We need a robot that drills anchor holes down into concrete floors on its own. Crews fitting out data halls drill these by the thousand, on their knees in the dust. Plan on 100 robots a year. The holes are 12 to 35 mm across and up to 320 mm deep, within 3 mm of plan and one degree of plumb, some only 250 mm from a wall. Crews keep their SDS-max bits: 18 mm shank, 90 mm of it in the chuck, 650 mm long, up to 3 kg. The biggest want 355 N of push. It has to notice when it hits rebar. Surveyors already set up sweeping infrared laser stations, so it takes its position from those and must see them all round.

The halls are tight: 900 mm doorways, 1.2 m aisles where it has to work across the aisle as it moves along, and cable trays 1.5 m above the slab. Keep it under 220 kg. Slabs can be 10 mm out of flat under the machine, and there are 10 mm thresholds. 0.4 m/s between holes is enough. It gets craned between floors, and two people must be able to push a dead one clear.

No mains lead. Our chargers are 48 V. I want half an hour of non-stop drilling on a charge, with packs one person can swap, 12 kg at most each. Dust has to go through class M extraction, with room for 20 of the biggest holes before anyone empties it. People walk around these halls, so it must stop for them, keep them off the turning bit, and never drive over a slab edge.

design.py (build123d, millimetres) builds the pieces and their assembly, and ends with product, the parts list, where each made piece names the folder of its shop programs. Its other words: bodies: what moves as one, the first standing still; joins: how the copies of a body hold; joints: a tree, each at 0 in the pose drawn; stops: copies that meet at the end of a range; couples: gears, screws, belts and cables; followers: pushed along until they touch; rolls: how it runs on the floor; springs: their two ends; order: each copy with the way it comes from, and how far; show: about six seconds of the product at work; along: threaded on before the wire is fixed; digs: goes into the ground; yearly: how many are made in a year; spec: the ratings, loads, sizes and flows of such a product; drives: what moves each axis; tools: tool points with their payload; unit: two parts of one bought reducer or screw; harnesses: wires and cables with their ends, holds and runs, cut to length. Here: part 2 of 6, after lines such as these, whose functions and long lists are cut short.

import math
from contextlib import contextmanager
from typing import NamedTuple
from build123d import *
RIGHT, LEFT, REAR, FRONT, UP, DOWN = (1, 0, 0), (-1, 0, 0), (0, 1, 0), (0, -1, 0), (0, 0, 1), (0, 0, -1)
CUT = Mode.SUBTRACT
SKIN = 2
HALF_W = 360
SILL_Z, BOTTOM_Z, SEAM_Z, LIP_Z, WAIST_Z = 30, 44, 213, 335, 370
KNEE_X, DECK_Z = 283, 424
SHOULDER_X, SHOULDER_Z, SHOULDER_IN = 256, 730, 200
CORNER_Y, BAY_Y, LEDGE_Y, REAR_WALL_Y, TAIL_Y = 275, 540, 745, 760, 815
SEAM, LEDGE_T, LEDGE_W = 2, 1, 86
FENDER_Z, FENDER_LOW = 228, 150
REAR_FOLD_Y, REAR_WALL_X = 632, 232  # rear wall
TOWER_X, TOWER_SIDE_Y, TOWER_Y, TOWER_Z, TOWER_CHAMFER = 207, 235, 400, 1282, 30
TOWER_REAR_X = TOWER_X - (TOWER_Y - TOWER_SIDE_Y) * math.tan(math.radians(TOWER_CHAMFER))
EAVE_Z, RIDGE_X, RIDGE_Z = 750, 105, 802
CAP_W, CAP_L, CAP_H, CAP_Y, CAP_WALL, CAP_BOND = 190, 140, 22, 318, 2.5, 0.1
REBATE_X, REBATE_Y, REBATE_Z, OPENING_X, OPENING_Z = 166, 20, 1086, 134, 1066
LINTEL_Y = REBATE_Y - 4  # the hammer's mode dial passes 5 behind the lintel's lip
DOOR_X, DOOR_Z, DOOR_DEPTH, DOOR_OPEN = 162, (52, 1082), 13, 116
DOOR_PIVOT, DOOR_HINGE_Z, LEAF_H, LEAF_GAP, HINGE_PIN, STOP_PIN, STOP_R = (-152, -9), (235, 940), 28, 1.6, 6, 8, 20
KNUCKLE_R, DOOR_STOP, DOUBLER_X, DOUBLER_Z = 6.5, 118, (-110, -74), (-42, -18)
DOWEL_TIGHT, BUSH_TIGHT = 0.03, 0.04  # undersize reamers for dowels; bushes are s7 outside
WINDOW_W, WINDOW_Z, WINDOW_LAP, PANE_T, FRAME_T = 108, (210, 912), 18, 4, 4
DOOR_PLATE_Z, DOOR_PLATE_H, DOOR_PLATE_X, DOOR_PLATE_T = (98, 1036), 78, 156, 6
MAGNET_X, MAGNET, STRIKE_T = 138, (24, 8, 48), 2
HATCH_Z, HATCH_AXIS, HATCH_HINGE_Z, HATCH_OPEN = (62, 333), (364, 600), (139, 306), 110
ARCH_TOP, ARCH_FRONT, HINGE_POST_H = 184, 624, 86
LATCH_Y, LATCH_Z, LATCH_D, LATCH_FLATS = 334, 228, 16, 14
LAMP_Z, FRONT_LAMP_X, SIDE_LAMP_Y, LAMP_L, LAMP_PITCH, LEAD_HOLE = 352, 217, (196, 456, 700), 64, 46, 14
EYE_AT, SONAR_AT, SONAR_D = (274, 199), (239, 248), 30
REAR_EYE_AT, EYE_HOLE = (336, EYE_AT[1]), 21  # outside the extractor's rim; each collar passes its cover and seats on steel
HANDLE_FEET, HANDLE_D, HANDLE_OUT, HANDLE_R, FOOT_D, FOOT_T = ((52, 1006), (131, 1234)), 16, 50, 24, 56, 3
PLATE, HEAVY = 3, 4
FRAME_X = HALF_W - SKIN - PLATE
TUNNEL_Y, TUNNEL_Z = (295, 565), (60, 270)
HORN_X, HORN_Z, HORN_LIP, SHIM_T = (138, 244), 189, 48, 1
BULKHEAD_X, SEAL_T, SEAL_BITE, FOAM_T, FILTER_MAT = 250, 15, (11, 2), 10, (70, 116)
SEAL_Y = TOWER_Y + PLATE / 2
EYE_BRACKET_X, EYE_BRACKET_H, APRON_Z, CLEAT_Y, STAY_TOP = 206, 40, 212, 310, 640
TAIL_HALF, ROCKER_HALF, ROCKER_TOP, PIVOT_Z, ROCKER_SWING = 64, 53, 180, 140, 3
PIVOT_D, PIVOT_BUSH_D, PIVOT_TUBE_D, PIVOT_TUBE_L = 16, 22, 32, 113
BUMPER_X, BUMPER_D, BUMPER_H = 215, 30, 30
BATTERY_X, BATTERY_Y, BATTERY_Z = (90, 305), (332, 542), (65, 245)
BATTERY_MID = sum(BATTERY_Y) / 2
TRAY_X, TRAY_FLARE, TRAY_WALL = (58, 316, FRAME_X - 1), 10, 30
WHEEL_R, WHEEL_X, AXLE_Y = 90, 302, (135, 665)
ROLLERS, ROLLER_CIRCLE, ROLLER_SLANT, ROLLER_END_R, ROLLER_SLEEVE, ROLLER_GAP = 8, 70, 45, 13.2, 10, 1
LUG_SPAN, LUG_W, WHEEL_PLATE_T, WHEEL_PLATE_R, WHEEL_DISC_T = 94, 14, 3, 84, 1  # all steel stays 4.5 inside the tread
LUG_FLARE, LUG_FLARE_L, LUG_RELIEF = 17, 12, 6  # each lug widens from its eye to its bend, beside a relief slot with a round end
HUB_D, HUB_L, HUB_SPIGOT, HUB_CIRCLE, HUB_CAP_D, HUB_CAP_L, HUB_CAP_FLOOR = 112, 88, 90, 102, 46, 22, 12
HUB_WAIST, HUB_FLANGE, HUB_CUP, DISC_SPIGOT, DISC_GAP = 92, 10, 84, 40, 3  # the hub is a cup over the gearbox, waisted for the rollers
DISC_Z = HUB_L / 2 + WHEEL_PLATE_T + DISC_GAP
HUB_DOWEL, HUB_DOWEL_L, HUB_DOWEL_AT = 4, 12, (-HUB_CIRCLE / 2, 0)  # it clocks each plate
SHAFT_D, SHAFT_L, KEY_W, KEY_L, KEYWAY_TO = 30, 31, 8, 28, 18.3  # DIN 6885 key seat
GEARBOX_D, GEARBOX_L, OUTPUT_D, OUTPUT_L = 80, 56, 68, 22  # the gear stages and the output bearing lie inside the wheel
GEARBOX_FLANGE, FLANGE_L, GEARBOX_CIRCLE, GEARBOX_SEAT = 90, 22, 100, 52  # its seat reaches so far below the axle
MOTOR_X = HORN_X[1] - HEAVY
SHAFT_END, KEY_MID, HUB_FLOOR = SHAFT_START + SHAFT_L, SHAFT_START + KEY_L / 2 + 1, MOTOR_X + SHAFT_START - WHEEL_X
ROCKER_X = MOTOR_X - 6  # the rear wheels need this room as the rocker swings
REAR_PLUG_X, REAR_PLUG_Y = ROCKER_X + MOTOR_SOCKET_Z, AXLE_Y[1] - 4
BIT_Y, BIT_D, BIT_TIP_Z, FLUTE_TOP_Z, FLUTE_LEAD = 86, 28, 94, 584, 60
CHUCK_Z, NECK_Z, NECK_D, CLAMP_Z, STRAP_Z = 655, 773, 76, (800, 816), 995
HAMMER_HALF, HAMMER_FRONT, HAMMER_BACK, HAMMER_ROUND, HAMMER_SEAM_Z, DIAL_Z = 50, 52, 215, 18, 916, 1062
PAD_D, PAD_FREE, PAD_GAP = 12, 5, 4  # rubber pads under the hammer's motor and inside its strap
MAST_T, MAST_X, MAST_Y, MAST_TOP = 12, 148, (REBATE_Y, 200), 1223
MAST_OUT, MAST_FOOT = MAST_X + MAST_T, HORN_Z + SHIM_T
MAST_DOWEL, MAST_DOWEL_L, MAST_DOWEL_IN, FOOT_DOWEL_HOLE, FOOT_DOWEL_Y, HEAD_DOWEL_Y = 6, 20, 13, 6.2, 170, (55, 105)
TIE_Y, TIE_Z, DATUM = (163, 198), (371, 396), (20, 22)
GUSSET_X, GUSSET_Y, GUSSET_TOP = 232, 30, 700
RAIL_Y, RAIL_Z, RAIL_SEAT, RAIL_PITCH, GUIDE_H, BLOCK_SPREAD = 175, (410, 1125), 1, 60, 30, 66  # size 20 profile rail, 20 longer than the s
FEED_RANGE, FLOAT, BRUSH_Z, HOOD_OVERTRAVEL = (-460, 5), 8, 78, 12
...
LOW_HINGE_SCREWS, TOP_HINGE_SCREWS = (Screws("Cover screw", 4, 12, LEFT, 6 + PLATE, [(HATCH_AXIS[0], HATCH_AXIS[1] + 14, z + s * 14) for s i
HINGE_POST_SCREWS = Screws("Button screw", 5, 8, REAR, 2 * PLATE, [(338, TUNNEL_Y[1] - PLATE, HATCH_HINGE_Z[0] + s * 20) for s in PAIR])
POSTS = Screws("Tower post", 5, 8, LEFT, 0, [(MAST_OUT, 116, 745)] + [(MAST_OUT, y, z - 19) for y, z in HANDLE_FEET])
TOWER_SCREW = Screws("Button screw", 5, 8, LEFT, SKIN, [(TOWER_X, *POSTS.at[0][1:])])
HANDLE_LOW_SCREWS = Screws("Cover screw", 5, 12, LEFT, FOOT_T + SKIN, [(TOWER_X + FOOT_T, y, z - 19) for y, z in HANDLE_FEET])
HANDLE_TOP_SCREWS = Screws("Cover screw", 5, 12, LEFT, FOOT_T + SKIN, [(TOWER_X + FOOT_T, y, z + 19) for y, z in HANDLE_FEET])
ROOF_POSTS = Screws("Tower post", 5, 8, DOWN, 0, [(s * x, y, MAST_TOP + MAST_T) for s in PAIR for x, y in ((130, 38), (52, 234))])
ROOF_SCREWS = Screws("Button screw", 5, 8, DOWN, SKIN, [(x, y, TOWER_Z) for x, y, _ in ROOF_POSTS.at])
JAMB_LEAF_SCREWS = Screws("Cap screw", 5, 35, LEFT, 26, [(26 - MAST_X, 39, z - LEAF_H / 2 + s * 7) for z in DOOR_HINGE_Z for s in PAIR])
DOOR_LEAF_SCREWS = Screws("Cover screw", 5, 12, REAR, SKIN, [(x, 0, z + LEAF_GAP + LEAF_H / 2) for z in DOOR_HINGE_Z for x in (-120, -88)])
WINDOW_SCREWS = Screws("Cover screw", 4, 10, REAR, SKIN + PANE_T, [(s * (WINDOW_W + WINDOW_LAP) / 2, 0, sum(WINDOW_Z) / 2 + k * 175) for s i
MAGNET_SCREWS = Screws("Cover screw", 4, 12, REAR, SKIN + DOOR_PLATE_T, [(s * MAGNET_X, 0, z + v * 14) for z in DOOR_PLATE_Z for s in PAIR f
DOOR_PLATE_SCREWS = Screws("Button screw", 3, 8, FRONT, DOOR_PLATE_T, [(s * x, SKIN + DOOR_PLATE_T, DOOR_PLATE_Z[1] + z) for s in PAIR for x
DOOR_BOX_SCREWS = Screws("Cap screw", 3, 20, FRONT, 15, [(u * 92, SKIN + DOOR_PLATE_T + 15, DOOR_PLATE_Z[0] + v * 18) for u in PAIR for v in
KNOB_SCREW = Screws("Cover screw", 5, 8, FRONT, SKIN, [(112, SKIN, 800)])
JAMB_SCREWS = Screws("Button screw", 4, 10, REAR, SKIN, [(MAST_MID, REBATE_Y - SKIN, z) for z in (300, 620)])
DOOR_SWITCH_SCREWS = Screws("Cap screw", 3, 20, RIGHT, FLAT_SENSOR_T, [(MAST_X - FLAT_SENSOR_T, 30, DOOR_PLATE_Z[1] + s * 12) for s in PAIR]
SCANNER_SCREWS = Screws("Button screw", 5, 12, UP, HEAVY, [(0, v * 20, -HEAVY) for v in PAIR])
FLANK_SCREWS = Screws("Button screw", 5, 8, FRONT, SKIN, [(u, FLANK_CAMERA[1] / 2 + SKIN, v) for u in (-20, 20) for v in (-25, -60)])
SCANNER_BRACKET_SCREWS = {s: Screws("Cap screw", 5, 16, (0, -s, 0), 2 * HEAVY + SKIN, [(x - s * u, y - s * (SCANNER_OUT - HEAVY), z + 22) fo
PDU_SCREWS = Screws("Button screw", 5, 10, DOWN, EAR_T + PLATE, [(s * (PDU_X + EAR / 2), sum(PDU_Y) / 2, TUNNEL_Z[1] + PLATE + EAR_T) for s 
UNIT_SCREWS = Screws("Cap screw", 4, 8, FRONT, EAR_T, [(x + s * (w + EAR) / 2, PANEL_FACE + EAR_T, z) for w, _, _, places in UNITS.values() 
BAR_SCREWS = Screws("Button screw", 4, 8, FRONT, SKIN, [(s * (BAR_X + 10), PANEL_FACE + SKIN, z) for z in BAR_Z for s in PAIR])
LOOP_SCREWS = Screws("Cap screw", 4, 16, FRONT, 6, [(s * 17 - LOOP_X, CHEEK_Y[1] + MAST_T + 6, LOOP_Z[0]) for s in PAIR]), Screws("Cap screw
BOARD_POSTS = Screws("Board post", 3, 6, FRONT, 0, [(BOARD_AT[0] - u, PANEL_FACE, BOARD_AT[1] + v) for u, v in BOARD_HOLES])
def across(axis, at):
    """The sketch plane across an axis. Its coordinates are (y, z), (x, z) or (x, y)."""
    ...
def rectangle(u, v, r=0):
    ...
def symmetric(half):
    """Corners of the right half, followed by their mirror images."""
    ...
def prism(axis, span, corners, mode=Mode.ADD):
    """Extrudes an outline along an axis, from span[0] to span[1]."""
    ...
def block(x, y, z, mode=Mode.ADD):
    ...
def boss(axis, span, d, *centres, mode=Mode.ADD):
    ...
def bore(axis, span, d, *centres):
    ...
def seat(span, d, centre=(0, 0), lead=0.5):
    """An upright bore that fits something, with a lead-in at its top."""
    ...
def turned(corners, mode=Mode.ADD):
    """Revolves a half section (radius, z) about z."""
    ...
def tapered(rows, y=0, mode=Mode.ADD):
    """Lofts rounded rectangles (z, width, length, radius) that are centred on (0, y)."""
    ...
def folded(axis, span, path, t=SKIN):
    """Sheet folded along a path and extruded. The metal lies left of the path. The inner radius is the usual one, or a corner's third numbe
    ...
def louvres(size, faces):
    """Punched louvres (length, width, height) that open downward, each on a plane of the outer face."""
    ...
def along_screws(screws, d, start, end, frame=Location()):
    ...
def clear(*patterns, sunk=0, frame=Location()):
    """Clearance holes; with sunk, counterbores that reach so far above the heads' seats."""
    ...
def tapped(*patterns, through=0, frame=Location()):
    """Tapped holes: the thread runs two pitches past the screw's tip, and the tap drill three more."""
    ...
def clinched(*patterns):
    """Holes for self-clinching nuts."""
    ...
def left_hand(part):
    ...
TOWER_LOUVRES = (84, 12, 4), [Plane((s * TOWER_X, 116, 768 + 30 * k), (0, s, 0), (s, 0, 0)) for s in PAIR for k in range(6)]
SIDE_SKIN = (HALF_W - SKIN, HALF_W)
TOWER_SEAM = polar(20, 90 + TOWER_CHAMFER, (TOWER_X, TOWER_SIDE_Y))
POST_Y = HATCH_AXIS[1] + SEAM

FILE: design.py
def make_post_cover():
    with BuildPart() as cover:
        prism("x", SIDE_SKIN, rectangle((POST_Y, ARCH_FRONT), (HATCH_HINGE_Z[0] - HINGE_POST_H / 2, ARCH_TOP - 0.5), 1))
        clear(LOW_HINGE_SCREWS)
    return cover.part


def make_hatch():
    with BuildPart() as hatch:
        prism("x", SIDE_SKIN, rectangle((CORNER_Y + SEAM, HATCH_AXIS[1] - SEAM), HATCH_Z, 2))
        with BuildSketch(across("x", HALF_W)), Locations((LATCH_Y, LATCH_Z)):  # two flats keep the latch from turning
            Circle(LATCH_D / 2 + 0.15)
            Rectangle(LATCH_FLATS + 0.3, 2 * LATCH_D, mode=Mode.INTERSECT)
        extrude(amount=-SKIN, mode=CUT)
        clinched(HATCH_SCREWS)
    return hatch.part


def make_gable():
    slope = Vector(RIDGE_X - TOWER_X, 0, RIDGE_Z - EAVE_Z)
    with BuildPart() as gable:
        folded("y", (TOWER_SIDE_Y + 5, BAY_Y), [(TOWER_X + 24, SHOULDER_Z + SKIN), (TOWER_X, SHOULDER_Z + SKIN), (TOWER_X, EAVE_Z), (RIDGE_X, RIDGE_Z), (0, RIDGE_Z)])
        pitch = Plane((TOWER_X, 0, EAVE_Z), slope, slope.cross(Vector(REAR)))
        reach = (TOWER_X - TOWER_REAR_X) * slope.length / -slope.X
        prism(pitch, (-1, SKIN + 1), [(2, TOWER_SIDE_Y), (2, TOWER_SIDE_Y + 6), (reach - 2, TOWER_Y + 1), (reach + 2, TOWER_Y + 1), (reach + 2, TOWER_SIDE_Y)], CUT)  # room for the tower
        block((0, TOWER_REAR_X - 1), (TOWER_SIDE_Y, TOWER_Y + 1), (EAVE_Z, RIDGE_Z), CUT)
        bore("z", (RIDGE_Z - SKIN, RIDGE_Z), 12.5, AERIAL_AT)
        clear(GABLE_SCREWS)
        mirror(about=Plane.YZ)
        bore("z", (RIDGE_Z - SKIN, RIDGE_Z), LAMP_GROMMET_HOLE, GABLE_WAY)
    return gable.part


def make_bay_cover():
    span = (BAY_Y, BAY_Y + SKIN)
    with BuildPart() as cover:
        prism("y", span, symmetric([(KNEE_X - 1, DECK_Z + 1, 2), (SHOULDER_X, SHOULDER_Z, 4), (TOWER_X, SHOULDER_Z, 2), (TOWER_X, EAVE_Z, 4), (RIDGE_X, RIDGE_Z, 4)]))
        for x in (-60, 60):
            for z in (756, 768, 780):
                prism("y", span, rectangle(about(x, 80), about(z, 5), 2.5), CUT)
        clear(BAY_SCREWS, BAY_SCREWS.side(-1))
    return cover.part


def make_filter_mat():
    """Open-cell foam behind each vent of the electronics bay; it lies on z = 0."""
    with BuildPart() as mat:
        prism("z", (0, FOAM_T), rectangle(*(about(0, size) for size in FILTER_MAT), 5))
    return mat.part


def make_tower_front():
    with BuildPart() as tower:
        folded("z", (SHOULDER_Z, TOWER_Z - SKIN), symmetric([TOWER_SEAM, (TOWER_X, TOWER_SIDE_Y), (TOWER_X, 0)])[::-1])
        block((-REBATE_X, REBATE_X), (0, SKIN), (SHOULDER_Z, REBATE_Z), CUT)
        louvres(*TOWER_LOUVRES)
        for s in PAIR:
            clear(TOWER_SCREW.side(s), HANDLE_LOW_SCREWS.side(s))
            clinched(HANDLE_TOP_SCREWS.side(s))
    return tower.part


def make_tower_back():
    rise = RIDGE_Z - 6
    with BuildPart() as tower:
        folded("z", (EAVE_Z, TOWER_Z - SKIN), [TOWER_SEAM, (TOWER_REAR_X, TOWER_Y), (0, TOWER_Y)])
        way = Vector(*polar(1, 90 + TOWER_CHAMFER))
        length = math.dist(TOWER_SEAM, (TOWER_REAR_X, TOWER_Y))
        prism(Plane(TOWER_SEAM, way, way.cross(Vector(UP))), (-5, 5), [(0, EAVE_Z), (length - 6, rise), (length + 2, rise), (length + 2, EAVE_Z)], CUT)  # it follows the gable
        block((0, TOWER_REAR_X), (TOWER_Y - 4, TOWER_Y), (EAVE_Z, rise), CUT)
        mirror(about=Plane.YZ)
        clear(FLANK_SCREWS, frame=FLANK_PLACE)
    return tower.part


def make_roof():
    span = (TOWER_Z - SKIN, TOWER_Z)
    with BuildPart() as roof:
        prism("z", span, symmetric([(TOWER_X, 0, 2 * SKIN), (TOWER_X, TOWER_SIDE_Y, 2 * SKIN), (TOWER_REAR_X, TOWER_Y, 2 * SKIN)]))
        bore("z", span, 90, (0, CAP_Y))
        clear(ROOF_SCREWS)
    return roof.part


def cap_rows(wall):
    """The roof cap's outside, or with its wall its inside."""
    w, l = CAP_W - 2 * wall, CAP_L - 2 * wall
    return [(0, w, l, 8 - wall), (10 - 0.4 * wall, w - 1.4, l - 1.4, 8 - wall), (CAP_H - wall, w - 24 + 1.2 * wall, l - 24 + 1.2 * wall, 8 - 0.4 * wall)]


def make_roof_cap():
    """Black acrylic that passes infrared: the receiver sees the laser stations through its sides."""
    with BuildPart() as cap:
        tapered(cap_rows(0))
        tapered(cap_rows(CAP_WALL), mode=CUT)
    return cap.part


def make_jamb_right():
    with BuildPart() as piece:
        folded("z", (BOTTOM_Z, REBATE_Z - SKIN), [(REBATE_X, 0), (REBATE_X, REBATE_Y), (OPENING_X, REBATE_Y)])
        clear(JAMB_SCREWS)
    return piece.part


def make_jamb_left():
    return left_hand(make_jamb_right())


def make_jamb_foot():
    """It closes the rebate under the door; it lies on z = 0."""
    with BuildPart() as foot:
        prism("z", (0, SKIN), rectangle(about(0, REBATE_X - OPENING_X), (0, REBATE_Y), 2))
    return foot.part


def make_lintel():
    with BuildPart() as lintel:
        folded("x", (-OPENING_X, OPENING_X), [(LINTEL_Y, OPENING_Z), (LINTEL_Y, REBATE_Z), (0, REBATE_Z)])
        block((-REBATE_X, REBATE_X), (0, LINTEL_Y - 2 * SKIN), (REBATE_Z - SKIN, REBATE_Z))
    return lintel.part


def make_strike_plate():
    with BuildPart() as plate:
        prism("y", (-STRIKE_T, 0), rectangle((-9, 9), (-24, 24), 2))
    return plate.part


def make_handle():
    """Its feet stand on z = 0, the first at the origin and the second along x."""
    span = math.dist(*HANDLE_FEET)
    with BuildPart() as handle:
        with BuildLine(Plane.XZ):
            FilletPolyline((0, 0), (0, HANDLE_OUT), (span, HANDLE_OUT), (span, 0), radius=HANDLE_R)
        with BuildSketch():
            Circle(HANDLE_D / 2)
            Circle(HANDLE_D / 2 - SKIN, mode=CUT)
        sweep()
    return handle.part


def make_handle_foot():
    with BuildPart() as foot:
        boss("z", (0, FOOT_T), FOOT_D)
        bore("z", (0, FOOT_T), CLEARANCE[5], (-19, 0), (0, 0), (19, 0))  # the middle hole vents the tube
    return foot.part


# ---------------------------------------------------------------- door, drawn shut
def make_door():
    low, high = DOOR_Z
    with BuildPart() as door:
        folded("z", (low + 2 * SKIN, high - 2 * SKIN), [(-DOOR_X, DOOR_DEPTH), (-DOOR_X, 0), (DOOR_X, 0), (DOOR_X, DOOR_DEPTH)])
        folded("x", (3 * SKIN - DOOR_X, DOOR_X - 3 * SKIN), [(DOOR_DEPTH, high), (0, high), (0, low), (DOOR_DEPTH, low)])
        prism("y", (0, SKIN), rectangle(about(0, WINDOW_W), WINDOW_Z, 3), CUT)
        for z in DOOR_HINGE_Z:
            block((-DOOR_X, DOOR_PIVOT[0] + 16), (0, DOOR_DEPTH), (z - LEAF_H - 2, z + LEAF_H + 3), CUT)
        clear(DOOR_LEAF_SCREWS, WINDOW_SCREWS, MAGNET_SCREWS, KNOB_SCREW)
        tapped(DOOR_PLATE_SCREWS)
    return door.part


PANE = rectangle(about(0, WINDOW_W + 2 * WINDOW_LAP), (WINDOW_Z[0] - WINDOW_LAP, WINDOW_Z[1] + WINDOW_LAP), 4)


def make_window():
    with BuildPart() as pane:
        prism("y", (SKIN, SKIN + PANE_T), PANE)
        along_screws(WINDOW_SCREWS, 6, 0, WINDOW_SCREWS.grip)  # room to grow with heat
    return pane.part


def make_window_frame():
    span = (SKIN + PANE_T, SKIN + PANE_T + FRAME_T)
    with BuildPart() as frame:
        prism("y", span, PANE)
        prism("y", span, rectangle(about(0, WINDOW_W), WINDOW_Z, 3), CUT)
        tapped(WINDOW_SCREWS)
    return frame.part


def door_plate(z, clear_for=(), tapped_for=()):
    with BuildPart() as plate:
        prism("y", (SKIN, SKIN + DOOR_PLATE_T), rectangle((-DOOR_PLATE_X, DOOR_PLATE_X), about(z, DOOR_PLATE_H), 3))
        clear(MAGNET_SCREWS, *clear_for)
        tapped(*tapped_for, through=DOOR_PLATE_T)
    return plate.part


def make_door_plate():
    return door_plate(DOOR_PLATE_Z[1], clear_for=[DOOR_PLATE_SCREWS])


def make_kick_plate():
    return door_plate(DOOR_PLATE_Z[0], tapped_for=[DOOR_BOX_SCREWS])


def make_door_box():
    """The kick guard on the lower door plate; it stands on z = 0."""
    with BuildPart() as box:
        tapered([(0, 216, 66, 10), (14, 216, 66, 10), (20, 204, 54, 8)])
        tapered([(0, 210, 60, 7), (13, 210, 60, 7), (17, 202, 52, 6)], mode=CUT)
        posts = [(x, z - DOOR_PLATE_Z[0]) for x, _, z in DOOR_BOX_SCREWS.at]
        boss("z", (0, 18), 11, *posts)
        bore("z", (0, 20), CLEARANCE[3], *posts)
        bore("z", (DOOR_BOX_SCREWS.grip, 20), CAP_HEAD[3] + 1, *posts)
    return box.part


AT_PIVOT = Pos(*DOOR_PIVOT, DOOR_HINGE_Z[0]).inverse()
STOP_AT = polar(STOP_R, DOOR_STOP + 180 + math.degrees(math.asin((KNUCKLE_R + STOP_PIN / 2) / STOP_R)))
HINGE_SCREW = Screws("Hinge screw", 5, 39.5, DOWN, 30, [(0, 0, 30)])


def make_jamb_leaf():
    """It hooks round the jamb to the mast, and its ear stops the door. Its origin is on the pin, in its top face."""
    k, mast = KNUCKLE_R, -MAST_X - DOOR_PIVOT[0]
    with BuildPart() as leaf:
        prism("z", (-LEAF_H, 0), [(-21, -k, 2), (k, -k, k), (k, 17, 5.5), (36, 17, 3), (36, 57, 3), (mast, 57, 1), (mast, 38, 1), (25, 38, 5.5), (25, 26, 5.5), (-k, 26, 3), (-k, 3.5, 5.5), (-21, 3.5, 2)])
        tapped(HINGE_SCREW)
        clear(JAMB_LEAF_SCREWS, sunk=7, frame=AT_PIVOT)
    return leaf.part


def make_door_leaf():
    skin = SKIN - DOOR_PIVOT[1]
    span = (LEAF_GAP, LEAF_GAP + LEAF_H)
    with BuildPart() as leaf:
        prism("z", span, [(-10.5, -4, 8), (14, -18, 8), (25.5, -18, 7), (25.5, -2, 7), (10, -2, 5.5), (10, skin, 5.5), (76, skin, 1), (76, skin + 8, 4), (40, skin + 13, 20), (3, skin + 13, 8)])
        seat(span, HINGE_PIN + 0.1)
        bore("z", span, STOP_PIN - DOWEL_TIGHT, STOP_AT)
        tapped(DOOR_LEAF_SCREWS, through=14, frame=AT_PIVOT)
    return leaf.part


def make_hinge_doubler():
    """A bright wedge that stiffens the door's skin under each hinge. Its origin is at the hinge's height."""
    with BuildPart() as doubler:
        prism("y", (SKIN, 2 * SKIN), [(DOUBLER_X[0], DOUBLER_Z[1], 1), (DOUBLER_X[0], DOUBLER_Z[0], 1), (DOUBLER_X[1], DOUBLER_Z[0], 1), (DOUBLER_X[1], DOUBLER_Z[0] + 8, 1)])
    return doubler.part


# ---------------------------------------------------------------- chassis
TUNNEL_NUTS = [s._replace(at=s.at + [(-x, 2 * BATTERY_MID - y, z) for x, y, z in s.at]) for s in (TRAY_SCREWS, DOCK_SCREWS, BATTERY_SCREW)]
FRONT_NUTS = [LOWER_STUDS, CORNER_SCREWS, VENT_SCREWS, SHOULDER_FRONT_SCREW]
SIDE_NUTS = [ARCH_SCREWS, SILL_SCREWS, FENDER_SCREWS, TOP_HINGE_SCREWS]


def make_battery_tunnel():
    (front, rear), (low, high) = TUNNEL_Y, TUNNEL_Z
    with BuildPart() as tunnel:
        folded("x", (-FRAME_X, FRAME_X), [(front, high), (front, low), (rear, low), (rear, high)], PLATE)
        clinched(*TUNNEL_NUTS)
        clear(HINGE_POST_SCREWS, HINGE_POST_SCREWS.side(-1))
    return tunnel.part


def make_chassis_deck():
    span = (TUNNEL_Z[1], TUNNEL_Z[1] + PLATE)
    with BuildPart() as deck:
        prism("z", span, rectangle((-FRAME_X, FRAME_X), TUNNEL_Y))
        prism("z", span, rectangle((-60, 60), (TOWER_Y + 12, PDU_Y[0] - 14), 12), CUT)
        clinched(PDU_SCREWS, INLET_SCREWS)
    return deck.part


def make_horn_right():
    """Its lip is a beam under the upright, from the gusset to the tunnel."""
    with BuildPart() as horn:
        folded("y", (SKIN + HEAVY, TUNNEL_Y[0]), [(HORN_X[1], BOTTOM_Z + 2), (HORN_X[1], HORN_Z), (HORN_X[0], HORN_Z), (HORN_X[0], HORN_Z - HORN_LIP)], HEAVY)
        prism("z", (HORN_Z - HORN_LIP, HORN_Z), rectangle((100, REBATE_X + 3), (-20, REBATE_Y + 2), 2), CUT)
        bore("z", (HORN_Z - HEAVY, HORN_Z), FOOT_DOWEL_HOLE, (MAST_MID, FOOT_DOWEL_Y))
        prism("x", (MOTOR_X, HORN_X[1]), [(AXLE_Y[0] + u, *rest) for u, *rest in symmetric([(60, BOTTOM_Z + 2), (45, WHEEL_R - GEARBOX_SEAT, 10)])])
        bore("x", (MOTOR_X, HORN_X[1]), GEARBOX_D + 0.2, (AXLE_Y[0], WHEEL_R))
        clear(GEARBOX_SCREWS, frame=Plane((MOTOR_X, AXLE_Y[0], WHEEL_R), REAR, RIGHT).location)
        clear(MAST_SCREWS, GUSSET_FOOT_SCREWS)
    return horn.part


def make_horn_left():
    return left_hand(make_horn_right())


def front_plate(sonar):
    span, inner, outer = (SKIN, SKIN + HEAVY), REBATE_X + 3, HALF_W - 2 * SKIN
    with BuildPart() as plate:
        prism("y", span, [(inner, BOTTOM_Z + 1, 2), (268, BOTTOM_Z + 1, 10), (306, 104, 20), (outer, 134), (outer, WAIST_Z - 4), (300, 400, 10), (inner, 400, 2)])
        prism("y", span, rectangle((220, 312), (274, 324), 6), CUT)
        bore("y", span, LEAD_HOLE, (FRONT_LAMP_X, LAMP_Z))
        bore("y", span, CLEARANCE[8], EYE_AT)
        tapped(FRONT_LAMP_SCREWS)
        clinched(*FRONT_NUTS)
        if sonar:
            bore("y", span, SONAR_D + 0.5, SONAR_AT)
            bore("y", span, LAMP_GROMMET_HOLE + 8, SCANNER_GROMMET_AT[-1])
            clinched(SCANNER_BRACKET_SCREWS[-1].side(-1))
        else:
            clinched(UPPER_STUDS)
    return plate.part


def make_front_plate_right():
    return front_plate(sonar=False)


def make_front_plate_left():
    return left_hand(front_plate(sonar=True))


def hinge_window(z):
    """Room for the nuts behind a hinge's moving leaf."""
    return rectangle((HATCH_AXIS[1] - 20, HATCH_AXIS[1] + 3), about(z, 42), 3)


def make_side_frame():
    span, front, top, post, fender = (FRAME_X, FRAME_X + PLATE), SKIN + HEAVY, WAIST_Z - 4, REAR_FOLD_Y - 4, FENDER_Z - 2 * SKIN
    with BuildPart() as frame:
        prism("x", span, [(front, ARCH_TOP), (254, ARCH_TOP, 10), (262, SILL_Z + 2, 2), (536, SILL_Z + 2, 10), (TUNNEL_Y[1], 48, 5), (TUNNEL_Y[1], ARCH_TOP, 2), (TAIL_Y - SKIN, ARCH_TOP, 1), (TAIL_Y - SKIN, fender, 3),
                          (post, fender, 2), (post, LIP_Z + 2, 3), (LEDGE_Y - 5, LIP_Z + 2, 3), (LEDGE_Y - 5, top, 3), (front, top)])
        prism("x", span, rectangle((310, 556), (BATTERY_Z[0], TUNNEL_Z[1] - 2), 4), CUT)  # battery opening; its sill is level with the tray's floor
        prism("x", span, rectangle((40, 215), (215, 295), 15), CUT)
        prism("x", span, hinge_window(HATCH_HINGE_Z[1]), CUT)
        bore("x", span, LEAD_HOLE, *[(y, LAMP_Z) for y in SIDE_LAMP_Y])
        tapped(SIDE_LAMP_SCREWS)
        clinched(*SIDE_NUTS)
    return frame.part


def make_hinge_post():
    """It carries the hatch's lower hinge. With hatch and post unscrewed, the rear wheel slides straight off its shaft."""
    z = HATCH_HINGE_Z[0]
    with BuildPart() as post:
        folded("z", about(z, HINGE_POST_H), [(HINGE_POST_SCREWS.at[0][0] - 14, TUNNEL_Y[1]), (FRAME_X + PLATE, TUNNEL_Y[1]), (FRAME_X + PLATE, ARCH_FRONT - SKIN)], PLATE)
        prism("x", (FRAME_X, FRAME_X + PLATE), hinge_window(z), CUT)
        clinched(HINGE_POST_SCREWS, LOW_HINGE_SCREWS)
    return post.part


def make_shoulder_stay():
    top, low = (shoulder_face(0, z).offset(-SKIN).origin for z in (STAY_TOP, 300))
    with BuildPart() as stay:
        folded("y", about(SHOULDER_SCREWS.at[0][1], 40), [(FRAME_X, low.Z), (low.X, low.Z), (top.X, top.Z)], HEAVY)
        clinched(SHOULDER_SCREWS)
    return stay.part


def make_bulkhead():
    """It shuts the electronics bay off from the drill chamber. A bead of sealant closes its joints with the deck and the gable."""
    span, low, eave = (TOWER_Y, TOWER_Y + PLATE), TUNNEL_Z[1] + PLATE, TOWER_X - SKIN - 1
    notch = (SHOULDER_Z - SKIN - 1, SHOULDER_Z + SKIN + 1)
    with BuildPart() as wall:
        prism("y", span, symmetric([(FRAME_X, low), (FRAME_X, WAIST_Z, 1), (KNEE_X - 1, DECK_Z - SKIN - 1, 1), (BULKHEAD_X, DECK_Z - SKIN - 1, 1), (BULKHEAD_X, notch[0], 2),
                                    (SHOULDER_IN - 1, notch[0], 1), (SHOULDER_IN - 1, notch[1], 1), (eave, notch[1], 1), (eave, EAVE_Z - 2, 2), (RIDGE_X - 1, RIDGE_Z - SKIN - 1, 2)]))
        bore("y", span, GROMMET_HOLE, *BULKHEAD_WAYS)
        bore("y", span, HOSE_HOLE, (HOSE_AT[0], OUTLET_Z))
        bore("y", span, CLEARANCE[4], *PANEL_MOUNTS)
        clinched(LOOP_SCREWS[1])
    return wall.part


def make_bulkhead_seal():
    """A wedge of closed-cell foam inside the shoulder. The bulkhead's edge sinks into it by a quarter to a third of its width."""
    top = SHOULDER_Z - SKIN
    inside = lambda z: shoulder_face(0, z).origin.X - SKIN
    with BuildPart() as seal:
        prism("y", about(SEAL_Y, SEAL_T), [(BULKHEAD_X - SEAL_BITE[0], DECK_Z), (inside(DECK_Z), DECK_Z), (inside(top), top, SKIN), (BULKHEAD_X - SEAL_BITE[1], top)])
    return seal.part


def make_apron():
    """It closes the bay's floor between the tunnel and the tail beam."""
    with BuildPart() as apron:
        block((-FRAME_X, FRAME_X), (TUNNEL_Y[1], AXLE_Y[1] - TAIL_HALF), (APRON_Z, APRON_Z + SKIN))
    return apron.part


def make_eye_bracket():
    """It takes a rear lifting eye, between the tail beam and the side frame; the right one carries the rear scanner too."""
    rear = TAIL_Y - SKIN
    with BuildPart() as bracket:
        folded("z", about(EYE_AT[1], EYE_BRACKET_H), [(FRAME_X, rear), (EYE_BRACKET_X, rear), (EYE_BRACKET_X, AXLE_Y[1] + TAIL_HALF)], HEAVY)
        bore("y", (rear - HEAVY, rear), CLEARANCE[8], REAR_EYE_AT)
        clinched(SCANNER_BRACKET_SCREWS[1])
    return bracket.part

def make_scanner_bracket():
    """Its origin is the middle of the scanner's foot, and its leg stands toward +y."""
    (near, far), root = SCANNER_LEG, SCANNER_OUT - 20
    with BuildPart() as bracket:
        folded("x", SCANNER_LEG, [(root, 0), (SCANNER_OUT, 0), (SCANNER_OUT, 36)], HEAVY)
        prism("z", (0, HEAVY), [(far, root), (far, far - 26, 10), (-10, -36, 8), (-36, -10, 8), (near, near + 26, 6), (near, root)])
        clear(SCANNER_BRACKET_SCREWS[-1], frame=Pos(SCANNER_AT[-1]).inverse())
        clear(SCANNER_SCREWS, frame=SCANNER_HUNG)
    return bracket.part


def make_tail_beam():
    front, rear = about(AXLE_Y[1], 2 * TAIL_HALF)
    top = FENDER_Z - SKIN
    with BuildPart() as beam:
        folded("x", (-FRAME_X, FRAME_X), [(rear, 100), (rear, top), (front, top), (front, 100)], HEAVY)
        prism("y", (front, rear), symmetric([(FRAME_X, 100), (FRAME_X, 192), (240, 192, 10), (200, 160, 10), (40, PIVOT_Z - 25, 20)]), CUT)
        bore("y", (front, rear), PIVOT_D, (0, PIVOT_Z))
        bore("z", (top - HEAVY, top), GROMMET_HOLE, *[(s * REAR_PLUG_X, REAR_PLUG_Y) for s in PAIR])
    return beam.part


def make_rocker():
    """Its origin is on the floor under the rear axle."""
    with BuildPart() as rocker:
        folded("x", (-ROCKER_X, ROCKER_X), [(ROCKER_HALF, 95), (ROCKER_HALF, ROCKER_TOP), (-ROCKER_HALF, ROCKER_TOP), (-ROCKER_HALF, 95)], HEAVY)
        bore("y", (-ROCKER_HALF, ROCKER_HALF), PIVOT_TUBE_D + 0.2, (0, PIVOT_Z))
        top = (ROCKER_TOP - HEAVY, ROCKER_TOP)
        bore("z", top, 44, *[(s * REAR_PLUG_X, 0) for s in PAIR])
        bore("z", top, CLEARANCE[8], *[(s * BUMPER_X, 0) for s in PAIR])
    return rocker.part


def make_rocker_end():
    """Its origin is on the axle, with x upward."""
    with BuildPart() as end:
        prism("z", (0, HEAVY), rectangle((-GEARBOX_SEAT, ROCKER_TOP - WHEEL_R), (-ROCKER_HALF, ROCKER_HALF), 9))
        bore("z", (0, HEAVY), GEARBOX_D + 0.2)
        clear(GEARBOX_SCREWS)
    return end.part


def ring(outer, inner, length, lead=0.5):
    """The half section of a sleeve with all four edges broken."""
    a, b = inner / 2, outer / 2
    return [(a, lead), (a + lead, 0), (b - lead, 0), (b, lead), (b, length - lead), (b - lead, length), (a + lead, length), (a, length - lead)]


def make_pivot_tube():
    with BuildPart() as tube:
        turned(ring(PIVOT_TUBE_D, PIVOT_BUSH_D, PIVOT_TUBE_L))
    return tube.part


PIVOT_PIN_D, PIVOT_SHANK, PIVOT_THREAD_L, PIVOT_RELIEF = PIVOT_D - 0.04, 2 * TAIL_HALF - 0.2, 21, (9.4, 2.65)


def make_pivot_pin():
    r, end, neck, thread = PIVOT_PIN_D / 2, PIVOT_SHANK + PIVOT_THREAD_L, PIVOT_RELIEF[0] / 2, PIVOT_SHANK + PIVOT_RELIEF[1]
    with BuildPart() as pin:
        turned([(0, -6), (11, -6), (12, -5), (12, 0), (r, 0), (r, PIVOT_SHANK - 0.5), (r - 0.5, PIVOT_SHANK), (neck, PIVOT_SHANK), (neck, thread), (6, thread), (6, end - 1.2), (4.8, end), (0, end)])
        for s in PAIR:
            block((s * 9.5, s * 13), (-13, 13), (-6, -1), CUT)  # spanner flats
    return pin.part


def make_battery_tray():
    """Its walls flare at the mouth, to lead the pack in."""
    half, low = (BATTERY_Y[1] - BATTERY_Y[0]) / 2 + SKIN + 1, BATTERY_Z[0] - SKIN
    front, rear, top = BATTERY_MID - half, BATTERY_MID + half, low + TRAY_WALL
    start, mouth, end = TRAY_X
    with BuildPart() as tray:
        folded("x", (start, mouth), [(front, top), (front, low), (rear, low), (rear, top)])
        block((mouth, end), (front + 3 * SKIN, rear - 3 * SKIN), (low, low + SKIN))
        for s, y in ((1, front), (-1, rear)):
            folded("z", (low + 3 * SKIN, top), [(mouth, y), (mouth + 6, y), (end - 2, y - s * TRAY_FLARE)][::s])
        clear(TRAY_SCREWS, DOCK_SCREWS, BATTERY_SCREW)
    return tray.part


def make_electronics_panel():
    with BuildPart() as panel:
        prism("y", (PANEL_Y, PANEL_FACE), rectangle((-PANEL_X, PANEL_X), PANEL_Z, 8))
        bore("y", (PANEL_Y, PANEL_FACE), CLEARANCE[4], *PANEL_MOUNTS)
        tapped(UNIT_SCREWS, BOARD_POSTS, BAR_SCREWS)
    return panel.part


def make_lacing_bar():
    with BuildPart() as bar:
        folded("z", about(BAR_Z[0], BAR_W), symmetric([(BAR_X + 17, PANEL_FACE + SKIN), (BAR_X, PANEL_FACE + SKIN), (BAR_X, BAR_Y)]))
        for k in range(-9, 10):
            prism("y", (BAR_Y - SKIN, BAR_Y), rectangle(about(k * BAR_PITCH, 9), about(BAR_Z[0], 8), 1), CUT)
        clear(BAR_SCREWS)
    return bar.part


def make_io_board():
    with BuildPart() as board:
        prism("z", (0, BOARD_T), rectangle(about(0, BOARD[0]), about(0, BOARD[1])))
        bore("z", (0, BOARD_T), 3.2, *BOARD_HOLES)
    return board.part


def make_loop_anchor():
    """It stands on z = 0; the cables are tied along y onto its bridge."""
    top = TOWER_Y - LOOP_Y - 6
    with BuildPart() as anchor:
        prism("y", (-10, 10), symmetric([(23, 0), (23, 6, 1), (10, 6, 2), (10, top, 2)]))
        block((-10, 10), (-3, 3), (top - 6, top - 3), CUT)
        bore("z", (0, 6), CLEARANCE[4], (-17, 0), (17, 0))
    return anchor.part


# ---------------------------------------------------------------- wheels: z is the axle, pointing outward
def make_wheel_hub():
    a, s, b, waist, cup, pilot = SHAFT_D / 2, HUB_SPIGOT / 2 - 0.1, HUB_D / 2, HUB_WAIST / 2, HUB_CUP / 2, DISC_SPIGOT / 2 - 0.1
    half, mouth, top = HUB_L / 2, -HUB_L / 2 - WHEEL_PLATE_T, DISC_Z + WHEEL_DISC_T - 0.2
    flange = [(waist, half - HUB_FLANGE), (b, half - HUB_FLANGE), (b, half - 0.5), (b - 0.5, half), (s, half)]
    with BuildPart() as hub:
        turned([*flange, (s, DISC_Z - 0.5), (s - 0.5, DISC_Z), (pilot, DISC_Z), (pilot, top), (a + 0.5, top), (a, top - 0.5), (a, HUB_FLOOR + 1), (a + 1, HUB_FLOOR), (cup, HUB_FLOOR),
                (cup, mouth + 1), (cup + 1, mouth), (s - 0.5, mouth), (s, mouth + 0.5), *[(r, -z) for r, z in reversed(flange)]])
        block((0, KEYWAY_TO), about(0, KEY_W), (HUB_FLOOR, top), CUT)
        for way in PAIR:
            bore("z", (way * half, way * (half - HUB_FLANGE)), HUB_DOWEL - DOWEL_TIGHT, HUB_DOWEL_AT)
        tapped(OUTER_PLATE_SCREWS, INNER_PLATE_SCREWS, through=HUB_FLANGE)
    return hub.part


def make_hub_cap():
    r, hole, sunk = HUB_CAP_D / 2, CLEARANCE[10] / 2, CAP_HEAD[10] / 2 + 1
    with BuildPart() as cap:
        turned([(hole, 0), (r - 0.5, 0), (r, 0.5), (r, HUB_CAP_L - 2), (r - 2, HUB_CAP_L), (sunk + 1, HUB_CAP_L), (sunk, HUB_CAP_L - 1), (sunk, HUB_CAP_FLOOR), (hole, HUB_CAP_FLOOR)])
    return cap.part


def roller_place(hand, k):
    """The middle of roller k, with z along its axle toward the outer plate."""
    return Rot(0, 0, k * 360 / ROLLERS) * Pos(ROLLER_CIRCLE, 0, 0) * Rot(-hand * ROLLER_SLANT, 0, 0)


def wheel_plate(hand):
    """A disc with a bent lug for each roller, drawn in the outer plate's place; turned over, it is the inner one."""
    half = HUB_L / 2
    fold = LUG_SPAN / math.sqrt(2) - half
    nose = LUG_W / 2 * math.tan(math.radians(45 - LUG_FLARE / 2))
    flank = nose + (LUG_W / 2 + LUG_FLARE_L) * math.tan(math.radians(LUG_FLARE))
    root, inner, outer = fold - 2.5, *about(ROLLER_CIRCLE, 2 * flank)
    face = Plane(roller_place(1, 0)).offset(LUG_SPAN / 2)
    tip = face.from_local_coords((0, -LUG_FLARE_L, 0))
    with BuildPart() as lug:
        folded("x", (inner, outer), [(root - 2, half), (fold, half), (tip.Y, tip.Z)], WHEEL_PLATE_T)
        prism(face, (0, WHEEL_PLATE_T), symmetric([(flank, -LUG_FLARE_L), (nose, LUG_W / 2, LUG_W / 2)]))
        bore(face, (0, WHEEL_PLATE_T), CLEARANCE[ROLLER_AXLE.d])
    relief = [(u, root - LUG_RELIEF / 2, LUG_RELIEF / 2) for u in (inner, inner - LUG_RELIEF)]
    tooth = [(WHEEL_PLATE_R - 1, -4, 4), (WHEEL_PLATE_R, 7, 20), (outer, root - 3, 10), (outer, root, 0), (inner, root, 0), *relief, (inner - LUG_RELIEF, 46, 5)]
    with BuildPart() as plate:
        prism("z", (half, half + WHEEL_PLATE_T), [(*tuple(Vector(u, v).rotate(Axis.Z, k * 360 / ROLLERS))[:2], r) for k in range(ROLLERS) for u, v, r in tooth])
        with PolarLocations(0, ROLLERS):
            add(lug.part)
        bore("z", (half, half + WHEEL_PLATE_T), HUB_SPIGOT)
        bore("z", (half, half + WHEEL_PLATE_T), HUB_DOWEL + 0.1, HUB_DOWEL_AT)
        clear(OUTER_PLATE_SCREWS)
        if hand < 0:
            mirror(about=Plane.XZ, mode=Mode.REPLACE)
    return plate.part


def make_wheel_disc():
    """The hub cap clamps it over the outer plate's screws."""
    span = (DISC_Z, DISC_Z + WHEEL_DISC_T)
    with BuildPart() as disc:
        boss("z", span, 2 * WHEEL_PLATE_R)
        bore("z", span, DISC_SPIGOT)
    return disc.part


def make_wheel_plate_a():
    return wheel_plate(1)


def make_wheel_plate_b():
    return wheel_plate(-1)


# ---------------------------------------------------------------- mast and carriage
def upright(bands, holes, clear_for, tapped_for, in_edge=()):
    span, (front, rear) = (MAST_X, MAST_OUT), (66, 146)
    with BuildPart() as plate:
        block(span, MAST_Y, (MAST_FOOT, MAST_TOP))
        prism("x", (MAST_X, MAST_X + RAIL_SEAT), rectangle((RAIL_Y - 14, RAIL_Y + 10), (RAIL_Z[0] - 8, RAIL_Z[1] + 8), 6), CUT)  # the rail bears on the seat's rear shoulder
        for low, high in bands:
            prism("x", span, [(front, low + 18, 6), (rear - 12, high, 6), (front, high, 6)], CUT)
            prism("x", span, [(front + 12, low, 6), (rear, low, 6), (rear, high - 18, 6)], CUT)
        for d, centres in holes:
            bore("x", span, d, *centres)
        bore("z", (MAST_FOOT, MAST_FOOT + MAST_DOWEL_IN + 3), MAST_DOWEL - DOWEL_TIGHT, (MAST_MID, FOOT_DOWEL_Y))
        bore("z", (MAST_TOP - MAST_DOWEL_IN - 3, MAST_TOP), MAST_DOWEL - DOWEL_TIGHT, *[(MAST_MID, y) for y in HEAD_DOWEL_Y])
        clear(GUSSET_SCREWS, TIE_SCREWS, *clear_for)
        tapped(RAIL_SCREWS, POSTS, *tapped_for, through=MAST_T)
        tapped(MAST_SCREWS, HEAD_SCREWS, JAMB_SCREWS, *in_edge)
    return plate.part


LATTICE = [(775, 890), (955, 1070), (1084, 1195)]


def make_upright_right():
    holes = [(12.5, [(128, z) for z in LIMIT_Z]), (15, [(30, DOOR_PLATE_Z[1])])]
    return upright(LATTICE + [(260, 390), (500, 610), (624, 730)], holes, (FOOT_BLOCK_SCREWS, ROD_GUIDE_SCREWS), (DOOR_SWITCH_SCREWS,))


def make_upright_left():
    holes = [(20, [(SENSOR_Y, z) for z in SENSOR_Z.values()])]
    return left_hand(upright(LATTICE, holes, [s.side(-1) for s in (*SENSOR_SCREWS.values(), REST_SCREWS)], (SHELF_SCREWS.side(-1), JAMB_LEAF_SCREWS.side(-1)), [GUARD_SCREWS.side(-1)]))


def make_gusset():
    span = about(GUSSET_Y, MAST_T)
    with BuildPart() as gusset:
        prism("y", span, [(MAST_OUT, MAST_FOOT), (GUSSET_X, MAST_FOOT), (GUSSET_X, MAST_FOOT + 30, 6), (208, MAST_FOOT + 36, 8), (MAST_OUT + 24, GUSSET_TOP, 6), (MAST_OUT, GUSSET_TOP)])
        tapped(GUSSET_SCREWS, GUSSET_FOOT_SCREWS)
    return gusset.part


def make_foot_shim():
    """Each side's thickness is chosen to take up the weldment's error and stand the mast plumb."""
    front, rear = about(GUSSET_Y, MAST_T + 2)
    with BuildPart() as shim:
        prism("z", (HORN_Z, MAST_FOOT), [(MAST_X, front, 2), (GUSSET_X, front, 2), (GUSSET_X, rear, 2), (MAST_OUT + 2, rear, 4), (MAST_OUT + 2, MAST_Y[1], 2), (MAST_X, MAST_Y[1], 2)])
        bore("z", (HORN_Z, MAST_FOOT), CLEARANCE[MAST_DOWEL], (MAST_MID, FOOT_DOWEL_Y))
        clear(MAST_SCREWS, GUSSET_FOOT_SCREWS)
    return shim.part


def make_mast_tie():
    """Its length sets the rails' spacing at their feet. It carries the lower buffers and the hose shroud."""
    (front, rear), x = TIE_Y, CAN_AT[0]
    with BuildPart() as tie:
        prism("z", TIE_Z, [(-MAST_X, front, 1), (MAST_X, front, 1), (MAST_X, rear, 1), (x + 55, rear, 2), (x, rear - 55, CAN_D / 2 + 4), (x - 55, rear, 2), (-MAST_X, rear, 1)])
        for s in PAIR:
            tapped(BUFFER_STUDS[0].side(s), through=TIE_Z[1] - TIE_Z[0])
            tapped(TIE_SCREWS.side(s))
        tapped(SHROUD_SCREWS, DATUM_SCREW)
    return tie.part


def make_datum_plate():
    """The bit camera takes its bearings from it."""
    with BuildPart() as plate:
        prism("y", (TIE_Y[0] - SKIN, TIE_Y[0]), rectangle(about(0, DATUM[0]), about(sum(TIE_Z) / 2, DATUM[1]), 1))
        clear(DATUM_SCREW)
    return plate.part


def make_buffer_post():
    with BuildPart() as post:
        boss("z", BUFFER_POST_Z, BUFFER_D)
        tapped(BUFFER_POST_SCREW, BUFFER_STUDS[1], frame=Pos(*BUFFER_AT).inverse())
    return post.part


BELT_TURN = math.degrees(math.atan2(FEED_MOTOR_AT[1] - SCREW_AT[1], FEED_MOTOR_AT[0] - SCREW_AT[0]))


def make_mast_head():
    span = (MAST_TOP, MAST_TOP + MAST_T)
    with BuildPart() as head:
        prism("z", span, [(MAST_OUT, MAST_Y[0] + 2, 3), (MAST_OUT, 170, 10), (190, 190, 10), (190, 256, 6), (184, 264, 6), (70, 264, 20), (40, CAP_Y + 42, 20), (-40, CAP_Y + 42, 20), (-70, 240, 20), (-MAST_OUT, MAST_Y[1], 10), (-MAST_OUT, MAST_Y[0] + 2, 3)])
        prism("z", span, rectangle((-100, 70), (55, 180), 20), CUT)
        bore("z", span, 24, SCREW_AT)
        bore("z", span, 54, FEED_MOTOR_AT)
        for s in PAIR:
            bore("z", span, MAST_DOWEL + DOWEL_TIGHT, *[(s * MAST_MID, y) for y in HEAD_DOWEL_Y])
            clear(HEAD_SCREWS.side(s), BUFFER_POST_SCREW.side(s))
        clear(RECEIVER_SCREWS)
        clear(HOUSING_SCREWS, sunk=6)
        tapped(ROOF_POSTS, through=MAST_T)
        for x, y, z in FEED_MOTOR_SCREWS.at:  # slots that tension the belt
            along = Plane((x, y, z), (*polar(1, BELT_TURN), 0), UP)
            prism(along, (-6, 0), rectangle(about(0, 8.5), about(0, 5.5), 2.75), CUT)
            prism(along, (0, 6), rectangle(about(0, 12.5), about(0, 9.5), 4.75), CUT)
    return head.part


def make_bearing_housing():
    """It takes two 7001 bearings, whose top is z = 0. They stand 0.6 proud, so that the mast head clamps even the narrowest pair."""
    with BuildPart() as housing:
        turned([(11.5, -22), (26.5, -22), (27, -21.5), (27, -1.1), (26.5, -0.6), (14.5, -0.6), (14, -1.1), (14, -16), (11.5, -16)])
        tapped(HOUSING_SCREWS, frame=Pos(*SCREW_AT, MAST_TOP).inverse())
    return housing.part


def make_foot_block():
    span = (FOOT_BLOCK_Z, FOOT_BLOCK_Z + BLOCK_T)
    with BuildPart() as foot:
        prism("z", span, [(MAST_X, 47, 1), (MAST_X, 128, 1), (100, 128, 14), (87, 47, 10)])
        seat((SCREW_Z[0] - 9, span[1]), 26, SCREW_AT)  # 6000 bearing, free to float
        bore("z", span, 22, SCREW_AT)
        seat(span, BUSH_D, ROD_AT)
        tapped(FOOT_BLOCK_SCREWS)
    return foot.part


def make_rod_guide():
    span = (ROD_GUIDE_Z, ROD_GUIDE_Z + BLOCK_T)
    with BuildPart() as guide:
        prism("z", span, [(MAST_X, 47, 1), (MAST_X, 133, 1), (56, 133, 12), (56, 106, 12), (92, 47, 12)])
        for at in (ROD_AT, STEADY_AT):
            seat(span, BUSH_D, at)
        tapped(ROD_GUIDE_SCREWS)
    return guide.part


def cheek(*patterns, dowels=()):
    span, (front, rear), (low, high) = (CHEEK_IN, CHEEK_OUT), CHEEK_Y, CHEEK_Z
    with BuildPart() as plate:
        prism("x", span, [(front, low, 2), (215, low, 20), (rear, STRAP_Z - BACK_H / 2, 2), (rear, STRAP_Z + BACK_H / 2, 2), (215, high, 20), (front, high, 2)])
        prism("x", span, rectangle((222, 298), about(STRAP_Z, 110), 14), CUT)
        clear(BLOCK_SCREWS, sunk=6)
        clear(FLOAT_BLOCK_SCREWS)
        bore("x", span, MAST_DOWEL + DOWEL_TIGHT, *FLOAT_DOWELS)
        tapped(BACK_SCREWS, *patterns)
        for at in dowels:
            bore("y", (front, front + BRACKET_DOWEL_IN + 3), MAST_DOWEL - DOWEL_TIGHT, at)
    return plate.part


def make_carriage_cheek_right():
    return cheek(BRACKET_SCREWS, dowels=BRACKET_DOWELS)


def make_carriage_cheek_left():
    return left_hand(cheek())


def make_carriage_back():
    span = (CHEEK_Y[1], CHEEK_Y[1] + MAST_T)
    with BuildPart() as back:
        prism("y", span, rectangle((-CHEEK_OUT, CHEEK_OUT), about(STRAP_Z, BACK_H), 3))
        prism("y", span, rectangle((-75, 75), about(STRAP_Z, 90), 14), CUT)
        clear(BACK_SCREWS, BACK_SCREWS.side(-1))
        tapped(LOOP_SCREWS[0], through=MAST_T)
    return back.part


def make_nut_bracket():
    """Two dowels square it to the screw and carry the feed force. Its screws lie above the nut and below the shelf, where a spanner reaches them."""
    with BuildPart() as bracket:
        prism("z", BRACKET_Z, [(145, 48, 3), (145, CHEEK_Y[0], 1), (LEG_X[0], CHEEK_Y[0], 1), (LEG_X[0], 132, 9), (90, 122, 6), (90, 48, 3)])
        prism("z", LEG_Z, rectangle(LEG_X, (CHEEK_Y[0] - BRACKET_LEG, CHEEK_Y[0]), 1))
        seat(BRACKET_Z, 29, SCREW_AT)
        bore("z", BRACKET_Z, ROD_D + 2, ROD_AT)
        bore("y", (CHEEK_Y[0] - BRACKET_LEG, CHEEK_Y[0]), MAST_DOWEL + DOWEL_TIGHT, *BRACKET_DOWELS)
        clear(CELL_SCREWS, BRACKET_SCREWS)
    return bracket.part


AT_FLOAT = Pos(*FLOAT_AT, STRAP_Z).inverse()


def make_float_block():
    """The float pin is cross-pinned in it at its middle, which is the origin. Two dowels keep it square to the cheek when a stuck bit is pulled."""
    span = about(0, FLOAT_BLOCK_H)
    with BuildPart() as piece:
        prism("x", (-22, FLOAT_BACK), rectangle(about(0, FLOAT_BLOCK_W), span, 1))
        seat(span, FLOAT_PIN)
        bore("x", (-22, -9), FLOAT_STOP - DOWEL_TIGHT)
        bore("x", (FLOAT_BACK - FLOAT_DOWEL_IN - 3, FLOAT_BACK), MAST_DOWEL - DOWEL_TIGHT, *[(0, z) for z in about(0, FLOAT_DOWEL_PITCH)])
        bore("y", about(0, FLOAT_BLOCK_W), CROSS_PIN)
        tapped(FLOAT_BLOCK_SCREWS, frame=AT_FLOAT)
    return piece.part


def make_cheek_shim():
    """Its thickness is chosen so that the carriage is as wide over its blocks as the mast between its rails."""
    with BuildPart() as shim:
        prism("x", (CHEEK_IN - SHIM_T, CHEEK_IN), rectangle(about(RAIL_Y, FLOAT_BLOCK_W), about(STRAP_Z, FLOAT_BLOCK_H), 2))
        clear(FLOAT_BLOCK_SCREWS)
        bore("x", (CHEEK_IN - SHIM_T, CHEEK_IN), CLEARANCE[MAST_DOWEL], *FLOAT_DOWELS)
    return shim.part


def make_float_cap():
    """It takes the upper bush, and centres itself on the pin before its screws are tight."""
    span = (CRADLE_Z[1], CRADLE_Z[1] + CRADLE_T)
    with BuildPart() as cap:
        prism("z", span, rectangle(about(FLOAT_AT[0], 30), about(RAIL_Y, 66), 4))
        bore("z", span, FLOAT_BUSH_D, FLOAT_AT)
        with Locations((*FLOAT_AT, span[0] + 0.25)):
            Cone(FLOAT_BUSH_D / 2 + 0.5, FLOAT_BUSH_D / 2, 0.5, mode=CUT)
        clear(FLOAT_CAP_SCREWS)
    return cap.part


def make_float_spring():
    return make_sleeve(SPRING_D, SPRING_D - 2 * SPRING_WIRE, SPRING_L)


def make_cradle_cheek_right():
    (low, high), web = CRADLE_Z, (HAMMER_HALF, HAMMER_HALF + HEAVY)
    with BuildPart() as piece:
        folded("y", (CRADLE_Y[0] + 4, CRADLE_Y[1]), [(CRADLE_X, high), (HAMMER_HALF, high), (HAMMER_HALF, low), (CRADLE_X, low)], HEAVY)
        prism("x", web, [(CRADLE_Y[0] + 4, STRAP_Z - 70), (CRADLE_Y[0] + 4, STRAP_Z + 70), (85, STRAP_Z + 32), (85, STRAP_Z - 32)])
        folded("z", about(STRAP_Z, 64), [(HAMMER_HALF, 85), (HAMMER_HALF, NOSE_Y), (84, NOSE_Y)], HEAVY)
        prism("x", web, rectangle(about(RAIL_Y, FLOAT_STOP + 2), about(STRAP_Z, 2 * (FLOAT + BUMP_SQUEEZE) + FLOAT_STOP), FLOAT_STOP / 2), CUT)  # overload stop
        bore("z", CRADLE_Z, SPRING_D + 2, FLOAT_AT)
        clinched(CRADLE_SCREWS, FLOAT_CAP_SCREWS, STRAP_SCREW)
    return piece.part


def make_cradle_cheek_left():
    return left_hand(make_cradle_cheek_right())


def make_cradle_plate():
    span = (CRADLE_Z[0] - CRADLE_T, CRADLE_Z[0])
    with BuildPart() as plate:
        prism("z", span, symmetric([(SADDLE_HALF + 3, SADDLE_Y[0], 6), (SADDLE_HALF + 13, CRADLE_Y[0], 10), (CRADLE_X, CRADLE_Y[0], 4), (CRADLE_X, CRADLE_Y[1], 4)]))
        bore("z", span, SADDLE_DOWEL + DOWEL_TIGHT, *SADDLE_DOWELS)
        for s in PAIR:
            seat(span, FLOAT_BUSH_D, (s * FLOAT_AT[0], FLOAT_AT[1]))
            clear(CRADLE_SCREWS.side(s))
        clear(SADDLE_SCREWS, sunk=3)
        tapped(SHIELD_SCREWS)
    return plate.part


def make_neck_saddle():
    top = CRADLE_Z[0] - CRADLE_T
    with BuildPart() as saddle:
        prism("z", CLAMP_Z, symmetric([(56, BIT_Y + 1, 1), (56, BIT_Y + 21, 3), (43, BIT_Y + 21, 9), (SADDLE_HALF + 3, SADDLE_Y[1], 3)]))
        prism("z", (CLAMP_Z[1], top), rectangle((-SADDLE_HALF, SADDLE_HALF), SADDLE_Y))
        bore("z", (top - SADDLE_DOWEL_IN - 3, top), SADDLE_DOWEL - DOWEL_TIGHT, *SADDLE_DOWELS)
        bore("z", CLAMP_Z, NECK_D, (0, BIT_Y))
        tapped(SADDLE_SCREWS, CLAMP_SCREWS)
    return saddle.part


def make_neck_clamp():
    with BuildPart() as clamp:
        prism("z", CLAMP_Z, symmetric([(56, BIT_Y - 1, 1), (56, BIT_Y - 19, 2), (42, BIT_Y - 19, 6), (27, BIT_Y - 46, 42)]))
        bore("z", CLAMP_Z, NECK_D, (0, BIT_Y))
        clear(CLAMP_SCREWS, sunk=10)
    return clamp.part


def make_hammer_strap():
    side, front, foot = HAMMER_HALF + SKIN, BIT_Y - HAMMER_FRONT - PAD_GAP - SKIN, NOSE_Y - SKIN
    with BuildPart() as strap:
        folded("z", about(STRAP_Z, 14), symmetric([(82, foot), (side, foot), (side, front, HAMMER_ROUND)])[::-1])
        clear(STRAP_SCREW, STRAP_SCREW.side(-1))
    return strap.part


def make_grit_shield():
    with BuildPart() as shield:
        folded("x", (HAMMER_HALF + 2, 88), [(CRADLE_Y[0], 848), (CRADLE_Y[0], 922), (CRADLE_Y[0] - 22, 922)])
        clear(SHIELD_SCREWS)
    return shield.part


def make_bit_rest():
    """The arm on which the attendant leans a bit while changing it."""
    with BuildPart() as rest:
        prism("y", (42, 54), [(-MAST_X, 533, 1), (-62, 533, 17), (-62, 567, 17), (-MAST_X, 567, 1)])
        tapped(REST_SCREWS)
    return rest.part


def make_sensor_shelf():
    with BuildPart() as shelf:
        folded("y", (50, 115), [(-78, 268), (-MAST_X, 268), (-MAST_X, 236)])
        clear(SHELF_SCREWS)
    return shelf.part

def make_cable_guard():
    """It keeps the camera's and the receiver's cables from the passing carriage."""
    with BuildPart() as guard:
        prism("y", (MAST_Y[1], MAST_Y[1] + SKIN), rectangle(GUARD_X, GUARD_Z, 4))
        clear(GUARD_SCREWS)
    return guard.part


# ---------------------------------------------------------------- bit guide and dust path
def make_guide_holder():
    r = HOLDER_D / 2
    with BuildPart() as holder:
        prism("z", HOLDER_Z, [(-r, BIT_Y - r, r), (22, BIT_Y - r, r), (r + 10, BIT_Y - 12, 12), (76, BIT_Y - 12, 8), (90, 48, 8), (118, 48, 8), (118, 78, 8), (85, BIT_Y + 6, 8), (85, BIT_Y + r, 12), (-r, BIT_Y + r, r)])
        seat(HOLDER_Z, GUIDE_D, (0, BIT_Y))
        for at in (ROD_AT, STEADY_AT):
            seat((ROD_FOOT, HOLDER_Z[1]), ROD_D, at)
        clear(HOOD_SCREWS, ROD_SCREW, STEADY_SCREW)
        tapped(GUIDE_SCREW, through=32)
    return holder.part


def make_guide_bush():
    """One for each size of bit; its flange seats on z = 0."""
    a, b, low = GUIDE_BORE / 2, GUIDE_FIT / 2, HOLDER_Z[0] - HOLDER_Z[1] + 1
    with BuildPart() as bush:
        turned([(a, low), (b - 1, low), (b, low + 1), (b, 0), (27, 0), (27, 4), (26, 5), (a + 2, 5), (a, 3)])
    return bush.part


def groove(r, z, root, width):
    """The corners of a groove in a half section, from z upward."""
    return [(r, z), (root / 2, z), (root / 2, z + width), (r, z + width)]


def make_dust_hood():
    """Its origin is on the bit's axis at the floor, with y toward the hose shroud."""
    a, b, c, top, cuff = HOOD_BORE / 2, HOOD_D / 2, CUFF_D / 2, HOLDER_Z[0], HOOD_Z + CUFF_L
    spigot = [(c - 0.5, HOOD_Z), (c, HOOD_Z + 0.5), *groove(c, cuff - CUFF_GROOVE[1], *CUFF_GROOVE)[:3]]
    with BuildPart() as hood:
        turned([(a, HOOD_Z), *spigot, (b, cuff), (b, top - HOOD_FLANGE), (42, top - HOOD_FLANGE), (42, top - 0.5), (41.5, top), (a, top)])
        bore("y", (0, b), PIPE_D, (0, PIPE_Z))
        tapped(HOOD_SCREWS, through=HOOD_FLANGE, frame=Rot(0, 0, -CAN_TURN) * Pos(0, -BIT_Y))
    return hood.part
